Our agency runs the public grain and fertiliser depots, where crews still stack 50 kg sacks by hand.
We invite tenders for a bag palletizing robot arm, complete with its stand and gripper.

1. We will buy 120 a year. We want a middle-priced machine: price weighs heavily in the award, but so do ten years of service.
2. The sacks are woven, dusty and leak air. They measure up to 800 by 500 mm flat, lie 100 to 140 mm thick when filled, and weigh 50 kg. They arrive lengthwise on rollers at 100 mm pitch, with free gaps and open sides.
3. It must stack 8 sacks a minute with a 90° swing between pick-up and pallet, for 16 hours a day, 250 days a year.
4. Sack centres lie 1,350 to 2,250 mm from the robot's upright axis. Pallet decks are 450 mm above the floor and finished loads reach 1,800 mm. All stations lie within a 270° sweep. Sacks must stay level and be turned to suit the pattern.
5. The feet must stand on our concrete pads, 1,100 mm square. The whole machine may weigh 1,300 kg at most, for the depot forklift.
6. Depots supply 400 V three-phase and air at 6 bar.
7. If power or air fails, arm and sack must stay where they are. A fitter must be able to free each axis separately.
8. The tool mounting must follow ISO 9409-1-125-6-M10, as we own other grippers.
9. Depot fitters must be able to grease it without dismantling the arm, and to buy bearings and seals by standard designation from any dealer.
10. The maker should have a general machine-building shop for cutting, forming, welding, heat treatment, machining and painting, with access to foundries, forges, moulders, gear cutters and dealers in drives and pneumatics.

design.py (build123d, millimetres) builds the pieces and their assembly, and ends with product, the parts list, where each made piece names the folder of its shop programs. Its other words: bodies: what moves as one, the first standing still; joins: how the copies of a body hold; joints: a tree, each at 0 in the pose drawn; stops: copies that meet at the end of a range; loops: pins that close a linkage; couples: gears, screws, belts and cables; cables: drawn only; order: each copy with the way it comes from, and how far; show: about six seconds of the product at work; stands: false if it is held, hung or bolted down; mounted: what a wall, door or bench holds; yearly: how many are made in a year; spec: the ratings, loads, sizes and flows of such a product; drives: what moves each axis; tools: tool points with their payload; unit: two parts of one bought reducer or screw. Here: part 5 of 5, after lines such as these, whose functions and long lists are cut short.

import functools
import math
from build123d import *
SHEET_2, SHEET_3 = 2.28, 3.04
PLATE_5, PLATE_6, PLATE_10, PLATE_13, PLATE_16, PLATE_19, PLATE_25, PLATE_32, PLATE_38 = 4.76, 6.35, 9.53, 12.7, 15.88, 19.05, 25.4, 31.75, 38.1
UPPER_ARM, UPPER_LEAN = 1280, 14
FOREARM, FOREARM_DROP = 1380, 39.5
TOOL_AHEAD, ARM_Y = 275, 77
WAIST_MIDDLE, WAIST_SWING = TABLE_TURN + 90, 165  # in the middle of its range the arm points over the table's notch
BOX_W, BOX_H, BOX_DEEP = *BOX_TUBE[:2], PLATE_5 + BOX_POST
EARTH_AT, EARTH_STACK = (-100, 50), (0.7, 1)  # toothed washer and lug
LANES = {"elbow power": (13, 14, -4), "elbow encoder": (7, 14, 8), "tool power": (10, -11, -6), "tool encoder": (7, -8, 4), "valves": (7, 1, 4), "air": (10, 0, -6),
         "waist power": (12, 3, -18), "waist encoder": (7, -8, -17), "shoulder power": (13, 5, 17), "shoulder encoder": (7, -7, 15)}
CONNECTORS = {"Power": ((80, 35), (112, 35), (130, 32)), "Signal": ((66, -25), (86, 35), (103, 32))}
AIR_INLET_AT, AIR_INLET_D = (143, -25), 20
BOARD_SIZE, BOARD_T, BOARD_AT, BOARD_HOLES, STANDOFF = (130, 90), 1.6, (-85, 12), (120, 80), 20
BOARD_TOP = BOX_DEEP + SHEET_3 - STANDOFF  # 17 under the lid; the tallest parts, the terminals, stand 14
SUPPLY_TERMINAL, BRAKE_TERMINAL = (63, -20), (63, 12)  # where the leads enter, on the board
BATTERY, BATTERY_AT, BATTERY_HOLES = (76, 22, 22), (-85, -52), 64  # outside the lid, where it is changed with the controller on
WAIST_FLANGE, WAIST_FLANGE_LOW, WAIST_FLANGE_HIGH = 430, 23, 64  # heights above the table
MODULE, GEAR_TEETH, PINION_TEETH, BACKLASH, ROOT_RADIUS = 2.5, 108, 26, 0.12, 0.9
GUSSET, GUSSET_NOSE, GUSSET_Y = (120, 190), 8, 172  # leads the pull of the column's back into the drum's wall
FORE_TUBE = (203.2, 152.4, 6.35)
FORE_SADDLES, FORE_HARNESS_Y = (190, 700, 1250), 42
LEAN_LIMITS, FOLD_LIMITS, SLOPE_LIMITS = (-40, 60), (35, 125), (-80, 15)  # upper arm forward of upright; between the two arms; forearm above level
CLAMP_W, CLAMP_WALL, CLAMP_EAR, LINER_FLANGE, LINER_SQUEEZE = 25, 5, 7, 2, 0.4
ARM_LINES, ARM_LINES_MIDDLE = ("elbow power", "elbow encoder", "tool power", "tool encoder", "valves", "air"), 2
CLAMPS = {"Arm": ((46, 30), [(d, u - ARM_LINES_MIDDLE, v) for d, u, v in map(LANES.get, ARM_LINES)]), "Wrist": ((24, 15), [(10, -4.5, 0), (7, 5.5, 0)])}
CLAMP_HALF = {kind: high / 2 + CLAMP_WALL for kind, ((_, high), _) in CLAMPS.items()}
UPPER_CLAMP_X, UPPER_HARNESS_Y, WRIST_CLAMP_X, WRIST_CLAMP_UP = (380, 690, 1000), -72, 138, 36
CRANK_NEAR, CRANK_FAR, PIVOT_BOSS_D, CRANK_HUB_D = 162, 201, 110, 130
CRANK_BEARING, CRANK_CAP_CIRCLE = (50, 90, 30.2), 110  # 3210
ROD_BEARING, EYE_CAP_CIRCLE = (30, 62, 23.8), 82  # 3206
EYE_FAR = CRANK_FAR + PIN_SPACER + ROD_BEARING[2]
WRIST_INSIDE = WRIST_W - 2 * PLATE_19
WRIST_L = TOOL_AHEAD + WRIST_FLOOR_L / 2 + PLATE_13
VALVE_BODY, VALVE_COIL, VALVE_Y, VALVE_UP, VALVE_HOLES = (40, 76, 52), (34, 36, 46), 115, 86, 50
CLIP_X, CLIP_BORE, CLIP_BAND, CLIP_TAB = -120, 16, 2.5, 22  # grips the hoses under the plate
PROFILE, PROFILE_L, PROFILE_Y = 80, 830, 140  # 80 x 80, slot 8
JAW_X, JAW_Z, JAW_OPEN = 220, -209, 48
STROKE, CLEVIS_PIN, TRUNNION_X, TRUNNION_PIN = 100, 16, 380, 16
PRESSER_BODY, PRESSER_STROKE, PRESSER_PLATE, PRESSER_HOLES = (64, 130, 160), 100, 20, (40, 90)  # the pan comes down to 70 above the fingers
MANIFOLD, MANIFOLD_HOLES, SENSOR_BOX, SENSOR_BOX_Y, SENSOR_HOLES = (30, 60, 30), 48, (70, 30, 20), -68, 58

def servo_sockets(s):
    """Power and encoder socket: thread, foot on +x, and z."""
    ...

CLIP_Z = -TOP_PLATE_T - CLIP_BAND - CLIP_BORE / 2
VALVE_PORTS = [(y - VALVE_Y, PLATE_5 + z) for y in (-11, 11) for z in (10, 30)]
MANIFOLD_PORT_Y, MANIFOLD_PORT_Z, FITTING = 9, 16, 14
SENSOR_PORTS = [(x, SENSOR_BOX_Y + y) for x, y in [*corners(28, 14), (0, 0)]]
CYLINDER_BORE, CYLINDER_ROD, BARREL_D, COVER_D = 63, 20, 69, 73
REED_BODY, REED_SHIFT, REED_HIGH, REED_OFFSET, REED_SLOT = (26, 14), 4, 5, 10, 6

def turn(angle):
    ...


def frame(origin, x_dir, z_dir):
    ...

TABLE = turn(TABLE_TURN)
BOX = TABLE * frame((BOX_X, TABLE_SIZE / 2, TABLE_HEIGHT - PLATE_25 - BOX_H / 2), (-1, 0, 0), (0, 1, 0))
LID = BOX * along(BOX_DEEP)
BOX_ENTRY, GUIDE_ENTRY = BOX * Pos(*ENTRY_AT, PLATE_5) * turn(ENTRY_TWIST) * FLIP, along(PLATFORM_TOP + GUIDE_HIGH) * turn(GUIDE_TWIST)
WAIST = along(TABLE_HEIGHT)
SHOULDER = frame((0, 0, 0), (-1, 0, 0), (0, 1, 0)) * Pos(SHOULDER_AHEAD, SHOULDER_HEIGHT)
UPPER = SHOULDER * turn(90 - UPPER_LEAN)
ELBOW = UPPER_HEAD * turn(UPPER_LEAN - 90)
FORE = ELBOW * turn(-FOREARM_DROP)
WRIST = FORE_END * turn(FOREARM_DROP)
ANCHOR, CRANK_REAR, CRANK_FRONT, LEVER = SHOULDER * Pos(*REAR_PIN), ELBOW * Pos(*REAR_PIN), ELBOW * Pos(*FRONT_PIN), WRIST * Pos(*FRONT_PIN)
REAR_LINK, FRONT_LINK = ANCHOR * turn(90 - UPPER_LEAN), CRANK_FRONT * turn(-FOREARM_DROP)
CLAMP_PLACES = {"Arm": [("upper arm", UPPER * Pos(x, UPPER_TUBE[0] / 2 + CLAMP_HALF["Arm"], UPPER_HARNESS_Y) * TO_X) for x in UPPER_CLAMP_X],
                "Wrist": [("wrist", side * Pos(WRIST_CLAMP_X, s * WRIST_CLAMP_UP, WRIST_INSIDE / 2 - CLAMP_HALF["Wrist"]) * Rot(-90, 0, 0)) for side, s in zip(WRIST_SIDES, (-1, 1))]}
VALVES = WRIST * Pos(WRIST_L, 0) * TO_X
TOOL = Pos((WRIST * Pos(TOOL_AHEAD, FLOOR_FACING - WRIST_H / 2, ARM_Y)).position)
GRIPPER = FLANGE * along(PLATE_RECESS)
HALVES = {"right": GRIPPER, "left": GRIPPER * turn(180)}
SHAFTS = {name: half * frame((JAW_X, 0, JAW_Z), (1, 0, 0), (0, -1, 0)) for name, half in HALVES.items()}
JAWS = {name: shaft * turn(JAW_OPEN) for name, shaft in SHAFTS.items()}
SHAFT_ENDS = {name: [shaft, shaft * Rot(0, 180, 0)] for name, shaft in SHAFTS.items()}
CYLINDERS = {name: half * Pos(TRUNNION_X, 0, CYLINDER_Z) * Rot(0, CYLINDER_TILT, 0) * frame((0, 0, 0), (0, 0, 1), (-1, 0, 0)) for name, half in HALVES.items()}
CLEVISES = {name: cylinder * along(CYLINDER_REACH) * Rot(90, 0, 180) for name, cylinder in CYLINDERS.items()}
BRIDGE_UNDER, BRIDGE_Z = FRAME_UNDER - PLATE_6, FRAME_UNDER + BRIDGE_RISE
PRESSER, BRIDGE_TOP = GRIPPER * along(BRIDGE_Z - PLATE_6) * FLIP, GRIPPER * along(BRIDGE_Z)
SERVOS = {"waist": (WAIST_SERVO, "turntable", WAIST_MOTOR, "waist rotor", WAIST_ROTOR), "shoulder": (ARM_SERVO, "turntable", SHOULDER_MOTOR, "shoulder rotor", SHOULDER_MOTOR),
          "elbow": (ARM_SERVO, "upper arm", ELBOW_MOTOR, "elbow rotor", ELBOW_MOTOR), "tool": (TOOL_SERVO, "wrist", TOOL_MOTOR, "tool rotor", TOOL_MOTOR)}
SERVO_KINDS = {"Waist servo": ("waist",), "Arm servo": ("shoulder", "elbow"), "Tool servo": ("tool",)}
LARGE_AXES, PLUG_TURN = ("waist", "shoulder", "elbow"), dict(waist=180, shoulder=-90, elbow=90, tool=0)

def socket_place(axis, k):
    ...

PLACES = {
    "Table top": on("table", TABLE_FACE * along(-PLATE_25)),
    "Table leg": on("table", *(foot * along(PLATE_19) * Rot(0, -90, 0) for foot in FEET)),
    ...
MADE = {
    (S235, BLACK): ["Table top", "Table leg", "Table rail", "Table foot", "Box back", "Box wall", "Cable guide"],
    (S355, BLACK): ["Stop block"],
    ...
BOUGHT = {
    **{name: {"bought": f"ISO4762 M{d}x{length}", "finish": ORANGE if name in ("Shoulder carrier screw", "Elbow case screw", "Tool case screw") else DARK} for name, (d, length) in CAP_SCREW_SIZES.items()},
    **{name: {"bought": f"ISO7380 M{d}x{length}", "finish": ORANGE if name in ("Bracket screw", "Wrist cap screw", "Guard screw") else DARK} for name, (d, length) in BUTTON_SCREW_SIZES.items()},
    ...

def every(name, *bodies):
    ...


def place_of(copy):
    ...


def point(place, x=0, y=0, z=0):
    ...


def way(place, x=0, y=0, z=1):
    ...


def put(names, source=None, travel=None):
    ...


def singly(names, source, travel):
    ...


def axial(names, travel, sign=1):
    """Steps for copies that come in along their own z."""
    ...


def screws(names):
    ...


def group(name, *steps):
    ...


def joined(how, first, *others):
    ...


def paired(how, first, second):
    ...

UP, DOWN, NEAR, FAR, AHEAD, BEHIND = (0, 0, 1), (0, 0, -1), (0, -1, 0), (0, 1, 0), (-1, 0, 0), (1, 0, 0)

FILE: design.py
def reducer(name):
    return [f"{name} {part}" for part in ("case", "carrier", "main bearing outer", "main bearing inner", "output seal")]


def servo_group(axis, kind, k, key, *more, first=()):
    parts = [f"{kind} {part}-{k}" for part in ("frame", "stator", "rotor", "brake", "encoder")] + [f"{kind} bearing {race}-{2 * k - j}" for race in ("outer", "inner") for j in (1, 0)]
    return group(f"{axis} servo", put(parts), list(first), put(key, way(SERVOS[axis][4], 1, 0, 0), 15), *more)


def rod_group(body, tube, ks, *more):
    return group(body, put(tube), put([f"Rod eye-{k}" for k in ks], FAR, 50), *(put([f"Rod bearing outer-{k}", f"Rod bearing inner-{k}"], FAR, 35) for k in ks),
                 put([f"Eye cap-{k}" for k in ks], FAR, 10), screws(every("Cap screw", body)), put([f"Pin spacer-{k}" for k in ks], NEAR, 20), *more)


def jaw_group(name, k):
    body, ends = f"{name} jaw", (2 * k - 1, 2 * k)
    outward = {end: way(place) for end, place in zip(ends, SHAFT_ENDS[name])}
    keys = lambda kind, pair: [put(f"{kind} key-{2 * pair - j}", way(JAWS[name], 2 * j - 1, 0, 0), 10) for j in (1, 0)]
    return group(body, put(f"Jaw shaft-{k}"), keys("Crank", k),
                 put(f"Jaw crank-{k}", outward[ends[0]], 250), axial(f"Crank bush-{k}", 20),
                 *([put(f"Jaw sleeve-{e}", outward[e], 230), put(f"Bearing block-{e}", outward[e], 60),
                    put([f"Jaw bearing outer-{e}", f"Jaw bearing inner-{e}"], outward[e], 45), put(f"Jaw spacer-{e}", outward[e], 25),
                    *keys("Lever", e), put(f"Jaw lever-{e}", outward[e], 25), put(f"Jaw cap-{e}", outward[e], 10), *screws(f"Jaw cap screw-{e}")] for e in ends),
                 put(f"Jaw carrier-{k}", UP, 90), screws(every("Block screw")[4 * k - 4:4 * k]),
                 put(every("Finger rail", body), way(JAWS[name], -1, 0, 0), 20), screws(every("Rail screw", body)),
                 put(every("Finger", body), way(JAWS[name], -1, 0, 0), 20), screws(every("Finger screw", body)))

def cylinder_group(name, k):
    ends = (2 * k - 1, 2 * k)
    return group(f"{name} cylinder", put([f"Cylinder barrel-{k}", f"Cylinder cover-{k}", f"Cylinder rod-{k}"]),
                 axial(every("Reed switch", f"{name} cylinder"), 10), screws(every("Reed screw", f"{name} cylinder")),
                 axial(every("Speed valve", f"{name} cylinder"), 12), axial([f"Trunnion bracket-{e}" for e in ends], 25), axial([f"Trunnion bush-{e}" for e in ends], 25),
                 put(f"Cross plate-{k}", DOWN, 20), screws(every("Trunnion screw")[4 * k - 4:4 * k]))


def clamp_steps(kind):
    """The lines are laid into the open clamps with their plugs on."""
    count, steps = len(CLAMP_PLACES[kind]), []
    for k, (_, place) in enumerate(CLAMP_PLACES[kind], 1):
        steps += [put(f"{kind} clamp {part}", way(place, 0, 1, 0), 40) for part in (f"half-{k}", f"liner-{k}", f"half-{count + k}")]
    return steps + screws(f"{kind} clamp screw")


ORDER = group(
    "robot",
    group("table", put("Table top"), put("Stop block", UP, 30), put("Table leg", DOWN, 20), put("Table rail", DOWN, 700), put("Table foot", DOWN, 20)), put("@table"), put("Floor anchor", UP, 60),
    put("Stop pin", UP, 60), screws("Stop screw"), put("Stop sleeve", UP, 80),
    put("Cable tube", UP, 20), put("Tube O-ring", UP, 250),
    # The base is welded with its column and gusset and stress-relieved; only then are the seats of reducer, seal and servo cut. The head, which would be in the cutter's way,
    # is welded on next, 150 or more from those seats. Its own seat is faced and bored last, square to the drum ring's.
    group("turntable", put("Platform"), put("Drum shell", DOWN, 20), put("Drum ring", DOWN, 20), singly(["Long skirt", "Short skirt"], DOWN, 200),
          put("Stop lug", way(place_of("Stop lug-1"), 1, 0, 0), 20), put("Motor plate", UP, 20), put("Column", UP, 20), put("Column gusset", BEHIND, 20),
          group("head", put("Shoulder housing"), put("Anchor arm", BEHIND, 60), put("Pivot boss-1", FAR, 50), put("Shoulder lug", BEHIND, 20)), put("@head", UP, 90),
          put("Waist O-ring", DOWN, 25),
          group("waist reducer", put([*reducer("Waist"), "Waist input"]), put("Waist carrier dowel", DOWN, 25), put("Waist case dowel", UP, 25), put("Centre gear", UP, 20), screws("Gear screw")),
          put("@waist reducer", DOWN, 150), screws("Waist case screw")),
    put("@turntable", UP, 250), screws("Waist carrier screw"), put("Shaft seal", UP, 25),
    put("Guide spacer", UP, 10), group("guide", put("Cable guide"), put("Cable entry-2", UP, 15)), put("@guide", NEAR, 140), screws("Guide screw"), put("Cable bracket", NEAR, 10), screws("Bracket screw"),
    put("Servo O-ring-1", UP, 10), servo_group("waist", "Waist servo", 1, "Servo key-1", put("Waist pinion", DOWN, 85), put("Pin washer-5", DOWN, 10), screws("Pinion screw"), first=[put("Pinion ring", DOWN, 85)]),
    {"put": ["@waist servo"], "path": [[0, 0, 108], [300, 0, 0]]}, [{"put": [screw], "path": [[0, 0, 275], [300, 0, 0]]} for screw in every("Servo screw")[:4]],

    group("shoulder reducer", put(reducer("Shoulder")), put("Shoulder case dowel", FAR, 25)),
    put("@shoulder reducer", NEAR, 100), screws("Shoulder case screw"), put("Guard ring", NEAR, 60), screws("Guard screw"), put("Servo O-ring-2", FAR, 150),
    servo_group("shoulder", "Arm servo", 1, "Servo key-2", put("Shoulder input", NEAR, 85), axial("Input screw-1", 85)), put("@shoulder servo", FAR, 280), screws(every("Servo screw")[4:8]),
    group("upper arm", put("Upper arm tube"), put("Upper diaphragm-1", way(UPPER, -1, 0, 0), 160), put("Upper diaphragm-2", way(UPPER, 1, 0, 0), 160),
          put("Shoulder boss", way(UPPER, -1, 0, 0), 80), put("Arm boss", way(UPPER, 1, 0, 0), 80), put("Shoulder disc", FAR, 80), put("Elbow disc", NEAR, 90),
          put("High buffer block", FAR, 10), axial(every("Buffer", "upper arm"), 30)),
    put("Shoulder carrier dowel", NEAR, 25), put("@upper arm", NEAR, 80), screws("Shoulder carrier screw"),

    group("elbow reducer", put(reducer("Elbow")), put("Elbow case dowel", NEAR, 25)),
    put("Elbow O-ring-1", FAR, 100), put("@elbow reducer", FAR, 160), screws("Elbow case screw"), put("Elbow O-ring-2", NEAR, 70),
    put("Elbow adapter", NEAR, 90), screws("Elbow adapter screw"), put("Servo O-ring-3", NEAR, 20),
    servo_group("elbow", "Arm servo", 2, "Servo key-3", put("Elbow input", FAR, 85), axial("Input screw-2", 85)), put("@elbow servo", NEAR, 160), screws(every("Servo screw")[8:]),
    group("forearm", put("Forearm tube"), put("Forearm diaphragm-1", way(FORE, -1, 0, 0), 170), put("Forearm diaphragm-2", way(FORE, 1, 0, 0), 190),
          put("Forearm boss", way(FORE, -1, 0, 0), 70), put("Forearm disc", NEAR, 40), put("Forearm ring", FAR, 60), put("Wrist hub", FAR, 180),
          put("Forearm nose", way(FORE, 1, 0, 0), 130), axial("Cable saddle", 10), put("Low buffer block", FAR, 10), axial(every("Buffer", "forearm"), 30),
          screws("Forearm plug")),
    put("Elbow carrier dowel", FAR, 25), put("@forearm", FAR, 30), screws("Elbow carrier screw"), put("Crank stub", FAR, 35), screws("Stub screw"),

    group("crank", put("Crank hub"), put(["Crank front bar", "Crank rear bar"], FAR, 50), put(["Pivot boss-2", "Pivot boss-3"], FAR, 50), put("Crank top bar", FAR, 50), put("Crank gusset", FAR, 50),
          put(["Crank bearing outer", "Crank bearing inner"], FAR, 40), put("Crank cap", FAR, 10), screws(every("Cap screw", "crank"))),
    put("@crank", FAR, 50), put("Stub washer", FAR, 20), screws("Stub end screw"),

    group("wrist", put("Wrist floor"), put("Wrist wall-1", AHEAD, 20), put("Wrist wall-2", BEHIND, 20), axial("Wrist side", 20), put("Wrist lever-1", UP, 20), put("Lever tube", FAR, 20),
          put("Wrist lever-2", FAR, 20), put("Lever boss", NEAR, 20), put("Valve bracket", AHEAD, 20),
          put("Tool O-ring-1", DOWN, 10), put(reducer("Tool"), DOWN, 80), screws("Tool case screw"), put("Tool O-ring-2", UP, 130),
          put("Tool adapter", UP, 135), screws("Tool adapter screw"), put("Tool servo O-ring", UP, 80),
          servo_group("tool", "Tool servo", 1, "Tool servo key", put("Tool input", DOWN, 40), axial("Tool input screw", 70)), put("@tool servo", UP, 160), screws("Tool servo screw"),
          put("Tool carrier dowel", DOWN, 20), group("flange", put("Tool flange"), put("Flange dowel", DOWN, 20)), put("@flange", DOWN, 20), screws("Tool flange screw"),
          group("valves", put("Valve block"), axial("Valve coil", 10), screws("Coil screw")), put("@valves", UP, 100), screws("Valve screw")),
    put("@wrist", AHEAD, 200), put("Wrist shaft", NEAR, 250), axial("Wrist spacer", 45), *(axial([f"Wrist bearing outer-{k}", f"Wrist bearing inner-{k}"], 25) for k in (1, 2)),
    axial("Wrist shim", 10), axial("Wrist cap", 10), screws("Wrist cap screw"), axial("Shaft set screw", 95),

    rod_group("rear rod", "Rear rod tube", (1, 2)), rod_group("front rod", "Front rod tube", (3, 4), put("Pin spacer-5", FAR, 20), put("Lever shim", FAR, 10)),
    put("@rear rod", FAR, 45), put("@front rod", way(FRONT_LINK, 0, 1, 0), 140), put("Rod pin", NEAR, 85), put("Lever pin", NEAR, 100),
    put(every("Pin washer")[:4], FAR, 15), screws("Pin screw"),

    group("gripper", put("Frame profile"), put("Slot nut", BEHIND, PROFILE_L), axial("Profile cap", 15),
          put("Riser", UP, 20), put("Gripper plate", UP, 20), screws("Riser screw"), put("Hose clip", DOWN, 30), screws("Clip screw"),
          *([cylinder_group(name, k), put(f"@{name} cylinder", DOWN, 130)] for k, name in enumerate(HALVES, 1)), screws("Cross plate screw"),
          *([jaw_group(name, k), put(f"@{name} jaw", DOWN, 100)] for k, name in enumerate(HALVES, 1)), screws("Carrier screw"), put("Carrier hook", UP, 100), screws("Hook screw"),
          axial("Clevis pin", 45, -1), put("Clevis clip", UP, 30)),
    put("@gripper", DOWN, 30), screws("Gripper screw"),
    group("presser", put(["Presser body", "Presser slide"]), axial(every("Speed valve", "gripper"), 12), put("Presser bridge", UP, 20), screws("Presser screw"),
          put(["Air manifold", "Sensor box"], UP, 20), screws("Manifold screw"), screws("Sensor box screw")),
    put("@presser", DOWN, 140), screws("Bridge screw"), put("Presser pan", DOWN, 50), screws("Pan screw"),

    group("box", put("Box back"), axial("Box wall", 20), axial("Cable entry-1", 15, -1), axial("Box post", BOX_DEEP), screws("Post screw"),
          axial("Earth washer-1", BOX_DEEP), axial("Earth lug", BOX_DEEP), screws("Earth screw")),
    put("@box", way(BOX), 30), axial(every("Earth washer")[1:], 10), screws("Box screw"),
    group("lid", put("Box lid"), axial("Lid gasket", 10, -1), axial("Board standoff", 25, -1), axial(["Button boot", "Light pipe"], 22),
          axial("Brake board", 20, -1), screws("Board screw"), axial("Encoder battery", 10), screws("Battery screw"),
          axial(["Power connector", "Signal connector"], 25), screws("Connector screw"), axial("Air inlet", 30), axial("Inlet nut", 25)),
    put("@lid", way(BOX), 40), screws("Lid screw"), axial(["Power plug", "Encoder plug", "Tool power plug", "Tool encoder plug"], 15),
    clamp_steps("Arm"), clamp_steps("Wrist"),
    # The reducers are filled last.
    screws("Grease plug"), screws("Filler plug"),
)["steps"]

JOINS = [
    # MIG welds. The toes of the upper arm tube's weld at the shoulder boss are ground
    *joined("weld", "Table top", "Table leg", "Table rail", "Stop block"), *joined("weld", "Box back", "Box wall"), *paired("weld", every("Table foot"), every("Table leg")),
    *([f"Table rail-{k + 1}", f"Table leg-{(k + j) % 4 + 1}", "weld"] for k in range(4) for j in (0, 1)),
    *joined("weld", "Platform", "Drum shell", "Long skirt", "Short skirt", "Motor plate", "Column", "Column gusset"), *joined("weld", "Column", "Column gusset"),
    *joined("weld", "Drum ring", "Drum shell", "Stop lug"), *joined("weld", "Long skirt", "Short skirt"),
    *joined("weld", "Shoulder housing", "Column", "Anchor arm", "Shoulder lug"), *joined("weld", "Anchor arm", "Pivot boss-1"),
    *joined("weld", "Upper arm tube", "Shoulder boss", "Arm boss", "Upper diaphragm", "High buffer block"), *joined("weld", "Shoulder boss", "Shoulder disc"), *joined("weld", "Arm boss", "Elbow disc"),
    *joined("weld", "Forearm tube", "Forearm boss", "Forearm diaphragm", "Forearm nose", "Wrist hub", "Cable saddle", "Low buffer block"), *joined("weld", "Forearm boss", "Forearm disc", "Forearm ring"),
    *joined("weld", "Crank front bar", "Crank hub", "Pivot boss-3"), *joined("weld", "Crank rear bar", "Crank hub", "Pivot boss-2"), *joined("weld", "Crank top bar", "Pivot boss-2", "Pivot boss-3"),
    *joined("weld", "Crank gusset", "Crank hub", "Crank front bar", "Crank rear bar"),
    *joined("weld", "Rear rod tube", *every("Rod eye", "rear rod")), *joined("weld", "Front rod tube", *every("Rod eye", "front rod")),
    *joined("weld", "Wrist floor", "Wrist side", "Wrist wall"), *joined("weld", "Wrist side", "Wrist wall"), *joined("weld", "Wrist lever-1", "Wrist side-2", "Lever boss"),
    *joined("weld", "Lever tube", "Wrist lever", "Wrist side-2"), *joined("weld", "Valve bracket", "Wrist wall-1"),
    # Pressed seats
    *joined("press", "Waist carrier dowel", "Waist carrier"), *joined("press", "Waist case dowel", "Waist case"), *joined("press", "Shoulder case dowel", "Shoulder case"),
    *joined("press", "Elbow case dowel", "Elbow case"),
    *joined("press", "Tool carrier dowel", "Tool carrier"), *joined("press", "Tool flange", "Flange dowel"), *joined("press", "Shaft seal", "Platform"), *joined("press", "Board standoff", "Box lid"),
    *paired("press", every("Cable entry"), ["Box back-1", "Cable guide-1"]), *joined("press", "Light pipe", "Box lid"), *joined("press", "Stop sleeve", "Stop pin"),
    *paired("press", every("Trunnion bush"), every("Trunnion bracket")), *paired("press", every("Jaw bearing outer"), every("Bearing block")),
    *paired("press", every("Crank bush"), every("Jaw crank")), *paired("press", every("Wrist bearing outer"), every("Wrist side")),
    *joined("press", "Wrist bearing inner", "Wrist shaft"), *([cap, f"Frame profile-{k // 2 + 1}", "press"] for k, cap in enumerate(every("Profile cap"))),
    *([copy, f"{kind} rotor-{k // 2 + 1}", "press"] for kind in SERVO_KINDS for k, copy in enumerate(every(f"{kind} bearing inner"))),
    *paired("snap", every("Clevis clip"), every("Clevis pin")), *joined("glue", "Lid gasket", "Box lid"),
]


def hinge(name, parent, child, place, limits=None, axis=None, z=0, **more):
    return {"name": name, "type": "hinge", "on": parent, "moves": child, "at": point(place, z=z), "axis": list(axis or way(place)), **({"range": limits} if limits else {}), **more}


PIVOT_Y = EYE_FAR - ROD_BEARING[2] / 2
SHOULDER_RANGE = [UPPER_LEAN - lean for lean in LEAN_LIMITS[::-1]]
ELBOW_RANGE = [fold - (90 + UPPER_LEAN - FOREARM_DROP) for fold in FOLD_LIMITS]
# The forearm's slope is the sum of both joints. The controller holds it within its limits at every shoulder angle, and the buffer under the crank's front boss
# backs the upper one; so the elbow opens fully only once the shoulder has gone forward by this much. Forward and down, the gripper reaches floor or table before
# any two links meet: there the controller's guard zones end the range.
ELBOW_AFTER = {"shoulder": FOREARM_DROP + SLOPE_LIMITS[1] - ELBOW_RANGE[1]}
AIR, PRESSER_AIR = 0.6, 0.25  # MPa; the presser's is regulated down, so that it can't push the jaws open
# A shut jaw is held with 189 N m. The sack and the presser put 40 on it; a swing at full speed and reach brings that to 107, or 140 without any friction.
JAW_FORCE, PRESSER_FORCE = round(AIR * math.pi / 4 * (CYLINDER_BORE ** 2 - CYLINDER_ROD ** 2)), round(PRESSER_AIR * math.pi / 4 * 40 ** 2)

# ================================================================ harness
X, Y, Z = Vector(1, 0, 0), Vector(0, 1, 0), Vector(0, 0, 1)


def stop(body, place, at, heading=None):
    return body, Vector(point(place, *at)), None if heading is None else Vector(way(place, *heading))


def headed(stops):
    """Gives each stop that has no heading the one of the arc through its neighbours."""
    arc = lambda u, v: (u * v.length ** 2 + v * u.length ** 2).normalized()
    return [(body, at, arc(at - stops[k - 1][1], stops[k + 1][1] - at) if heading is None else heading) for k, (body, at, heading) in enumerate(stops)]


def bundle(*stops, clamped=()):
    """Frames along a bundle's way. They don't twist, and their x lies across the arm at the end and in each clamp."""
    frames, across, before = [], -Y, None
    for body, at, heading in headed(stops)[::-1]:
        if before is None or any((at - clamp[1]).length < 1 for clamp in clamped):
            across = -Y
        else:
            across -= (before + heading) * (across.dot(heading) / (1 + before.dot(heading)))
        frames.insert(0, (body, frame(at, across - heading * across.dot(heading), heading)))
        before = heading
    return frames


def lane(frames, u, v):
    return [stop(body, place, (u, v, 0), Z) for body, place in frames]


def cable(d, finish, *stops):
    return {"d": d, "finish": finish, "through": [[body, [round(v, 2) for v in at], [round(v, 4) for v in heading]] for body, at, heading in headed(stops)]}


def trunk_cable(name, start, frames, *rest):
    d, *at = LANES[name]
    return cable(d, SHEATH, start, *lane(frames, *at), *rest)


def plugged(axis, k):
    sizes, body, *_ = SERVOS[axis]
    d, place = servo_sockets(sizes)[k][0], socket_place(axis, k)
    return stop(body, place, (1.2 * d, 0, 0.9 * d), -X) if axis in LARGE_AXES else stop(body, place, (0, 0, 1.5 * d), -Z)


def inlet(kind, x, y=0):
    """A place on the back of a connector, from its middle."""
    return stop("table", LID * Pos(*CONNECTORS[kind][0]), (x, y, SHEET_3 - 16), -Z)


def stops_on(body, place):
    return lambda *at, heading=None: stop(body, place, at, heading)


SHEATH, HOSE = "black rubber", "#cdbf8f plastic"
under, boxed, turning = stops_on("table", TABLE), stops_on("table", BOX), stops_on("turntable", Location())
upper, fore, wrist, hand = stops_on("upper arm", UPPER), stops_on("forearm", FORE), stops_on("wrist", WRIST), stops_on("gripper", GRIPPER)

# From the connector box under the table, up the cable tube, through a slack loop behind the shoulder and along both arms.
THROUGH_CLAMP = (-CLAMP_W / 2 - 8, CLAMP_W / 2 + 8)  # a line runs straight from here to there
UPPER_CLAMPS = [stop(body, place, (-ARM_LINES_MIDDLE, 0, z), Z) for body, place in CLAMP_PLACES["Arm"] for z in THROUGH_CLAMP]
FORE_CLAMPS = [fore(x, FORE_TUBE[0] / 2 + 19, FORE_HARNESS_Y - 16, heading=X) for x in FORE_SADDLES]
# The lines cross the box from end to end, so that the lid can be drawn out and turned over with them on.
BOX_RUN = [boxed(-4, 8, 58, heading=-X), boxed(-62, -6, 66, heading=(-5, -2, 0)), stop("table", BOX_ENTRY, (0, 0, 0), Z)]
# Between the two grommets 1.3 m hang free in a loop. It is laid untwisted in the middle of the waist's range, whose 165 degrees twist it by 125 degrees a metre
BASE_RUN = [*BOX_RUN, under(175, 310, 600, heading=(0, -6, -1)), under(170, 212, 500), under(162, 186, 380, heading=-Z), under(81, 93, 256, heading=(-81, -93, 0)), under(0, 0, 380, heading=Z),
            stop("turntable", GUIDE_ENTRY, (0, 0, 0), Z)]
LOOP_RUN = [turning(6, -34, 1080), turning(66, -101, 1165), turning(154, -111, 1170)]
ARM_RUN = [turning(240, -105, 1124, heading=(2, 0, -1)), turning(290, -164, 1096, heading=-Y), turning(238, -224, 1132, heading=(-4, 0, 3)), turning(96, -182, 1245),
           turning(48, -130, 1380), upper(240, 152, -80), *UPPER_CLAMPS]
# A bow behind the elbow gives the length that the folded arm takes up.
HEAD_RUN = [upper(1105, 166, 0), upper(1232, 198, 112), upper(1372, 184, 56), upper(1450, 76, -14), fore(20, 175, 0), *FORE_CLAMPS]
TRUNK = bundle(*BASE_RUN, *LOOP_RUN, *ARM_RUN, *HEAD_RUN, clamped=UPPER_CLAMPS + FORE_CLAMPS)
TRUNK[len(BOX_RUN) - 1], TRUNK[len(BASE_RUN) - 1] = ("table", BOX_ENTRY), ("turntable", GUIDE_ENTRY)
TO_TURNTABLE, TO_LOOP, TO_ELBOW = (TRUNK[:len(run)] for run in (BASE_RUN, BASE_RUN + LOOP_RUN[:1], BASE_RUN + LOOP_RUN + ARM_RUN))
VALVE_FOOT, VALVE_TOP = VALVE_UP - VALVE_BODY[2] / 2 - 16, VALVE_UP + VALVE_BODY[2] / 2 + 14


def sag(side, k, x, start, over):
    """Slack for the wrist's pivot: a bight that hangs between its side plates and rises through a way of the clamp on one of them, which takes the pull off plugs and fittings."""
    _, u, _ = CLAMPS["Wrist"][1][k]
    ahead, end = WRIST_CLAMP_X + u, ARM_Y + side * (WRIST_INSIDE / 2 - CLAMP_HALF["Wrist"])
    left, right = Vector(x, -20, start), Vector(ahead, -20, end)
    bight = WRIST * frame((left + right) / 2, left - right, (left - right).cross(-Y))
    return [wrist(x - 62, 126, (start + over) / 2), wrist(x - 6, 50, start, heading=(0.25, -1, 0)),
            *(stop("wrist", bight * turn(angle), ((left - right).length / 2, 0, 0), Y) for angle in range(0, 181, 45)), *(wrist(ahead, WRIST_CLAMP_UP + up, end, heading=Y) for up in THROUGH_CLAMP)]


def to_valves(y, port, *over):
    """Past the tool motor, out through the notch in the wrist and up into the valve block."""
    ahead, reach = WRIST_L + PLATE_5 + 26, (port - y) / 2
    return [wrist(*over), wrist(290, 76, y - 6), wrist(WRIST_L - 12, 52, y, heading=(5, -1, 0)), wrist(ahead + 8, 0, y, heading=-Y),
            wrist(ahead + 4, -reach, y + reach, heading=Z), wrist(ahead, 0, port, heading=Y), wrist(ahead, VALVE_FOOT, port, heading=Y)]


ARM_CABLES = [
    trunk_cable("waist power", inlet("Power", 4), TO_LOOP, turning(80, -99, 1112), turning(209, -91, 1072), turning(277, -23, 1082), plugged("waist", 0)),
    trunk_cable("waist encoder", inlet("Signal", 0), TO_LOOP, turning(76, -105, 1128), turning(224, -85, 1110), turning(267, -23, 1170), plugged("waist", 1)),
    trunk_cable("shoulder power", inlet("Power", 34), TO_TURNTABLE, turning(6, 24, 1070), turning(42, 70, 1134), turning(56, GUSSET_Y, 1166, heading=Y), turning(40, 290, 1164),
                turning(14, 368, 1202), plugged("shoulder", 0)),
    trunk_cable("shoulder encoder", inlet("Signal", 9), TO_TURNTABLE, turning(-2, 26, 1044), turning(46, 72, 1112), turning(58, GUSSET_Y, 1146, heading=Y), turning(38, 310, 1142),
                turning(-18, 450, 1200), plugged("shoulder", 1)),
    trunk_cable("elbow power", inlet("Power", 19), TO_ELBOW, upper(1195, 166, -100), upper(1285, 168, -195), upper(1256, 126, -280), upper(1170, 120, -302, heading=-X),
          upper(1108, 124, -364, heading=-Z), upper(1170, 128, -426, heading=X), plugged("elbow", 0)),
    trunk_cable("elbow encoder", inlet("Signal", 18), TO_ELBOW, upper(1195, 180, -96), upper(1325, 172, -215), upper(1344, 104, -384), upper(1274, 104, -460),
          upper(1180, 100, -451, heading=-X), upper(1146, 94, -483, heading=-Z), upper(1180, 88, -515, heading=X), plugged("elbow", 1)),
    trunk_cable("tool power", inlet("Power", -10), TRUNK, *sag(1, 0, 120, 82, 44), plugged("tool", 0)),
    trunk_cable("tool encoder", inlet("Signal", 27), TRUNK, *sag(1, 1, 134, 94, 44), plugged("tool", 1)),
    trunk_cable("valves", inlet("Signal", 36), TRUNK, *sag(-1, 1, 134, 56, 22), *to_valves(30, VALVE_Y - 24, 196, 100, 14)),
    trunk_cable("air", stop("table", LID, (*AIR_INLET_AT, SHEET_3 - 22), -Z), TRUNK, *sag(-1, 0, 120, 68, 22), *to_valves(19, VALVE_Y, 190, 112, 0)),
]

TIE_AT, TIE_R, TIE_BESIDE = (-5, -2.5), 14, 13


def cable_tie(clamp, side):
    """One on each side of a saddle keeps the bundle from sliding through it."""
    middle = bundle(clamp)[0][1] * Pos(*TIE_AT, side * TIE_BESIDE)
    return cable(3, SHEATH, *(stop("forearm", middle * turn(90 * k), (TIE_R, 0, 0), Y) for k in range(5)))


CABLE_TIES = [cable_tie(clamp, side) for clamp in FORE_CLAMPS for side in (-1, 1)]

# From the valves to the gripper, in an arch that leaves the tool its turn.
ARCH_RUN = [wrist(*at) for at in ((447, 212, 115), (510, 260, 115), (592, 273, 115), (673, 243, 115), (732, 182, 115), (746, 120, 112), (720, 43, 108), (655, -30, 100), (563, -99, 92), (530, -114, 88))]
ARCH = bundle(wrist(WRIST_L + 30, VALVE_TOP + 30, VALVE_Y, heading=(0.4, 1, 0)), *ARCH_RUN, hand(-184, 0, -14), hand(CLIP_X, 0, CLIP_Z, heading=X))[1:]
WRAP_R, WRAP_PITCH, WRAP_STRAND, WRAP_STRANDS = 9, 38, 3, 5


def spiral_wrap(offset):
    """One strand of the black band that winds round the hoses."""
    path = Spline(*(at for _, at, _ in ARCH_RUN[1:]))
    stops = []
    for k in range(int(4 * (path.length - offset) / WRAP_PITCH) + 1):
        run = (offset + k * WRAP_PITCH / 4) / path.length
        ring = frame(path @ run, (path % run).cross(-Y), path % run) * turn(90 * k)
        stops.append(stop("wrist", ring, (WRAP_R, 0, 0), (0, math.tau * WRAP_R, WRAP_PITCH)))
    return cable(WRAP_STRAND, SHEATH, *stops)


def hose(port, u, v, *rest):
    x, z = VALVE_PORTS[port]
    return cable(6, HOSE, stop("wrist", VALVES, (x, VALVE_TOP, z), Y), *lane(ARCH, u, v), *rest)


def speed_port(k):
    return stop(*PLACES["Speed valve"][k], (26, 0, 14), -X)


def jaw_hose(half, k, rear):
    """From the distributor to a cylinder's front or rear port."""
    y, on_half = (1 - 2 * rear) * (1 if half == "right" else -1), stops_on("gripper", HALVES[half])
    over = [(130, 30 * y, -52), (240, 62, -20), (380, 78, -60), (445, 62, -102)] if rear else [(130, 14 * y, -48), (230, 10 * y, -10), (300, 0, -32)]
    return cable(6, SHEATH, on_half(MANIFOLD[0] / 2 + FITTING, y * MANIFOLD_PORT_Y, BRIDGE_Z + MANIFOLD_PORT_Z, heading=X), *(on_half(*at) for at in over), speed_port(2 * k + rear))


def reed_lead(half, k, rear):
    side, on_half = -1 if half == "right" else 1, stops_on("gripper", HALVES[half])
    over = [*([(466, 46, -84), (430, 80, -78)] if rear else [(443, 42, -80), (436, 66, -74)]), (TRUNNION_X, 86 + 6 * rear, -70), (260, 82 + 6 * rear, -48), (60, 64 + 8 * rear, -36)]
    return cable(3, SHEATH, stop(*PLACES["Reed switch"][2 * k + rear], (REED_BODY[0] / 2 + REED_SHIFT, 0, REED_HIGH / 2), X), *(on_half(x, side * y, z) for x, y, z in over),
                 hand(*SENSOR_PORTS[3 - 2 * k - rear], BRIDGE_Z + SENSOR_BOX[2] + FITTING, heading=-Z))


MANIFOLD_TOP = BRIDGE_Z + MANIFOLD[2] + FITTING
GRIPPER_CABLES = [
    hose(0, -4, -3, hand(-30, 8, -28), hand(0, MANIFOLD_PORT_Y, MANIFOLD_TOP, heading=-Z)),
    hose(2, 2, -3, hand(-30, -8, -28), hand(0, -MANIFOLD_PORT_Y, MANIFOLD_TOP, heading=-Z)),
    hose(1, -4, 3, hand(-76, -12, -38), hand(-58, -44, -80), hand(-52, -62, -136), speed_port(4)),
    hose(3, 2, 3, hand(-82, -20, -38), hand(-68, -58, -100), hand(-58, -72, -182), speed_port(5)),
    cable(4, SHEATH, stop("wrist", VALVES, (-VALVE_Y, VALVE_TOP - 14, PLATE_5 + 20), Y), *lane(ARCH, 6, 0), hand(-34, -42, -38),
          hand(*SENSOR_PORTS[4], BRIDGE_Z + SENSOR_BOX[2] + FITTING, heading=-Z)),
    *(spiral_wrap(1.3 * WRAP_STRAND * k) for k in range(WRAP_STRANDS)),
    *(line(half, k, rear) for line in (jaw_hose, reed_lead) for k, half in enumerate(HALVES) for rear in (0, 1)),
]


def to_terminal(terminal):
    x, y = (b + t for b, t in zip(BOARD_AT, terminal))
    return boxed(x + 38, y, BOARD_TOP - 17, heading=-X), boxed(x, y, BOARD_TOP + 4, heading=-X)


# In the connector box: brake release, earth and encoder battery.
BOX_LEADS = [
    cable(5, SHEATH, inlet("Signal", -24, 10), *to_terminal(SUPPLY_TERMINAL)),
    cable(6, SHEATH, inlet("Power", -38, -8), *to_terminal(BRAKE_TERMINAL)),
    cable(4, "#8fb52a plastic", inlet("Power", 48), boxed(104, 46, 44), boxed(0, 40, 16), boxed(-72, 8, 12), boxed(EARTH_AT[0], EARTH_AT[1] - 22, PLATE_5 + EARTH_STACK[0] + 3, heading=Y)),
    cable(3, SHEATH, inlet("Signal", -34, -10), boxed(10, -42, 104), boxed(-64, -50, 110), boxed(*BATTERY_AT, BOX_DEEP + SHEET_3, heading=Z)),
]
CABLES = ARM_CABLES + CABLE_TIES + GRIPPER_CABLES + BOX_LEADS

product = {
    "name": "Four-axis bag palletizing robot",
    "yearly": 120,
    "pieces": {**{name: {"folder": name.lower().replace(" ", "_"), "material": material, "finish": finish} for (material, finish), names in MADE.items() for name in names}, **BOUGHT},
    "bodies": {body: [copy for name in PLACES for copy in every(name, body)] for body in dict.fromkeys(body for places in PLACES.values() for body, _ in places)},
    "joins": JOINS,
    "joints": [
        hinge("waist", "table", "turntable", WAIST, [WAIST_MIDDLE - WAIST_SWING, WAIST_MIDDLE + WAIST_SWING], z=WAIST_FLANGE_HIGH),
        hinge("shoulder", "turntable", "upper arm", SHOULDER, SHOULDER_RANGE, z=25),
        hinge("elbow", "upper arm", "forearm", ELBOW, ELBOW_RANGE, z=-48, after=ELBOW_AFTER),
        hinge("wrist pivot", "forearm", "wrist", WRIST, z=ARM_Y),
        hinge("tool", "wrist", "gripper", TOOL, [-180, 180]),
        hinge("crank", "forearm", "crank", ELBOW, z=CRANK_FAR - CRANK_BEARING[2] / 2),
        hinge("rear rod", "turntable", "rear rod", ANCHOR, z=PIVOT_Y),
        hinge("front rod", "crank", "front rod", CRANK_FRONT, z=PIVOT_Y),
        hinge("centre gear", "turntable", "centre gear", WAIST, z=100),
        *(hinge(rotor, body, rotor, place, z=-sizes["length"] / 2) for sizes, body, place, rotor, _ in SERVOS.values()),
        *(joint for name in HALVES for joint in (
            hinge(f"{name} jaw", "gripper", f"{name} jaw", SHAFTS[name]),
            hinge(f"{name} trunnion", "gripper", f"{name} cylinder", CYLINDERS[name], axis=way(CYLINDERS[name], 0, 1, 0)),
            {"name": f"{name} cylinder", "type": "slide", "on": f"{name} cylinder", "moves": f"{name} rod", "at": point(CYLINDERS[name]), "axis": way(CYLINDERS[name], z=-1), "range": [0, STROKE]})),
        {"name": "presser", "type": "slide", "on": "gripper", "moves": "presser", "at": point(PRESSER), "axis": DOWN, "range": [0, PRESSER_STROKE]},
    ],
    "loops": [
        {"between": ["rear rod", "crank"], "at": point(CRANK_REAR, z=PIVOT_Y), "axis": FAR},
        {"between": ["front rod", "wrist"], "at": point(LEVER, z=PIVOT_Y), "axis": FAR},
        *({"between": [f"{name} rod", f"{name} jaw"], "at": point(CLEVISES[name]), "axis": FAR} for name in HALVES),
    ],
    "stops": [
        *({"joint": f"{name} cylinder", "at": at, "between": [f"Cylinder rod-{k}", f"{end}-{k}"]} for k, name in enumerate(HALVES, 1) for at, end in ((0, "Cylinder barrel"), (STROKE, "Cylinder cover"))),
        *({"joint": "presser", "at": at, "between": ["Presser slide-1", "Presser body-1"]} for at in (0, PRESSER_STROKE)),
    ],
    "couples": [
        {"follows": "centre gear", "drive": "waist", "ratio": 35.6, "between": ["Waist input-1", "Waist carrier-1"], "unit": True},
        {"follows": "waist rotor", "drive": "centre gear", "ratio": GEAR_TEETH / PINION_TEETH, "between": ["Waist pinion-1", "Centre gear-1"]},
        {"follows": "shoulder rotor", "drive": "shoulder", "ratio": -241, "between": ["Shoulder input-1", "Shoulder carrier-1"], "unit": True},
        {"follows": "elbow rotor", "drive": "elbow", "ratio": 139, "between": ["Elbow input-1", "Elbow carrier-1"], "unit": True},
        {"follows": "tool rotor", "drive": "tool", "ratio": -105, "between": ["Tool input-1", "Tool carrier-1"], "unit": True},
    ],
    # Ratings: the servo's torque times the ratio at 85%, or the reducer's own rating where that is lower. At full stretch the shoulder carries 6.98 kN m with a sack:
    # its reducer is rated 7.0, its servo gives 7.2 at rated current, and its brake holds 13.2.
    "drives": [
        {"joint": "waist", "by": ["Waist servo stator-1", "Waist servo rotor-1"], "rated": 2350, "peak": 5800, "speed": 100, "brake": True},
        {"joint": "shoulder", "by": ["Arm servo stator-1", "Arm servo rotor-1"], "rated": 7000, "peak": 17500, "speed": 70, "brake": True},
        {"joint": "elbow", "by": ["Arm servo stator-2", "Arm servo rotor-2"], "rated": 2900, "peak": 7000, "speed": 80, "brake": True},
        {"joint": "tool", "by": ["Tool servo stator-1", "Tool servo rotor-1"], "rated": 350, "peak": 1000, "speed": 200, "brake": True},
        *({"joint": f"{name} cylinder", "by": [f"Cylinder barrel-{k}", f"Cylinder rod-{k}"], "rated": JAW_FORCE, "peak": JAW_FORCE, "speed": 200} for k, name in enumerate(HALVES, 1)),
        {"joint": "presser", "by": ["Presser body-1", "Presser slide-1"], "rated": PRESSER_FORCE, "peak": PRESSER_FORCE, "speed": 200},
    ],
    # A 50 kg sack; with the gripper that is drawn, the flange carries over 100 kg.
    "tools": [{"on": "Gripper plate-1", "at": point(GRIPPER, z=JAW_Z - 180), "payload_kg": 50}],
    # The cabinet, which is left out, holds the isolator, four servo drives, the 24 V supply and its battery, the brake relays, the safety relay
    # and contactors that short the windings of every motor whose drive is off. It plugs into the two
    # connectors of the box behind the table. On a stop button or the gate switch the drives first halt the arm and the brake relays drop; the safety relay
    # takes torque off all four drives once the brakes have closed (stop category 1). In a power cut the brakes close at once, against the board's clamps.
    # The safety relay also cuts the solenoids' 24 V and drops the dump valve behind the filter regulator. The valve block's non-return valve then keeps
    # the jaws on their sack, so that it doesn't fall, and the cylinders' end locks hold them when that air is gone. Before a jam is cleared,
    # the hand valve on the block lets the air out and the locks are freed by hand.
    # The cabinet feeds the brake board, which has a 5 A fuse, only while its service key is turned; in a power cut the battery does so, by the same key. Earth goes from the power connector to a screw in the box,
    # over toothed washers to the table and, in each motor cable, to every servo.
    # Rail                     Source                       Load                                      Driver or input           Cable
    # 400 V, 8 A, 24 A peak    drive 1, 3 kW                waist servo                               power connector           12 mm, 4 x 1.5 + 2 x 1
    # 400 V, 14 A, 42 A peak   drives 2 and 3, 5.5 kW       shoulder and elbow servos                 power connector           13 mm, 4 x 2.5 + 2 x 1, one each
    # 400 V, 3 A, 9 A peak     drive 4, 1 kW                tool servo                                power connector           10 mm, 4 x 0.75 + 2 x 0.5
    # 24 V, 3.5 A              cabinet supply; battery      three brakes of 1 A, one of 0.5 A         relays; brake board       the pair in each motor cable; 6 mm to the board
    # 5 V, 0.15 A each         each drive; 3.6 V battery    four absolute encoders                    signal connector          7 mm, one each; 3 mm from the battery
    # 24 V, 0.6 A              supply; safety relay         four solenoids, four reed switches        PLC outputs and inputs    7 mm to the valves, 4 mm on, 3 mm leads
    # air, 6 bar               regulator, dump valve        two jaw cylinders, presser                two 5/2 valves            10 mm to the valves, 6 mm on
    "cables": CABLES,
    "order": ORDER,
    "show": [
        {"move": {"shoulder": -14, "elbow": 5}, "seconds": 0.8},
        {"move": {"left cylinder": STROKE, "right cylinder": STROKE, "presser": 60}, "seconds": 0.5},
        {"move": {"shoulder": 8, "elbow": 20}, "seconds": 0.8},
        {"move": {"waist": 90, "tool": -90, "shoulder": -14, "elbow": 38}, "seconds": 1.3},
        {"move": {"shoulder": -30, "elbow": 26}, "seconds": 0.7},
        {"move": {"left cylinder": 0, "right cylinder": 0, "presser": 0}, "seconds": 0.5},
        {"move": {"waist": 0, "tool": 0, "shoulder": 0, "elbow": 0}, "seconds": 1.4},
    ],
    "stands": False,
    "mounted": every("Table foot") + every("Floor anchor"),
    "spec": {"grams": 985000, "volts": 400, "watts": 15000,
             "flows": [{"of": "air", "bar": 6, "bore": 8, "in": point(LID, *AIR_INLET_AT, 12), "out": point(LID, *AIR_INLET_AT, -16)},
                       *({"of": "air", "bar": 6, "bore": 4, "in": point(BRIDGE_TOP, 0, y, MANIFOLD[2] + 10), "out": point(BRIDGE_TOP, MANIFOLD[0] / 2 + 10, y, MANIFOLD_PORT_Z)}
                         for y in (-MANIFOLD_PORT_Y, MANIFOLD_PORT_Y))]},
}
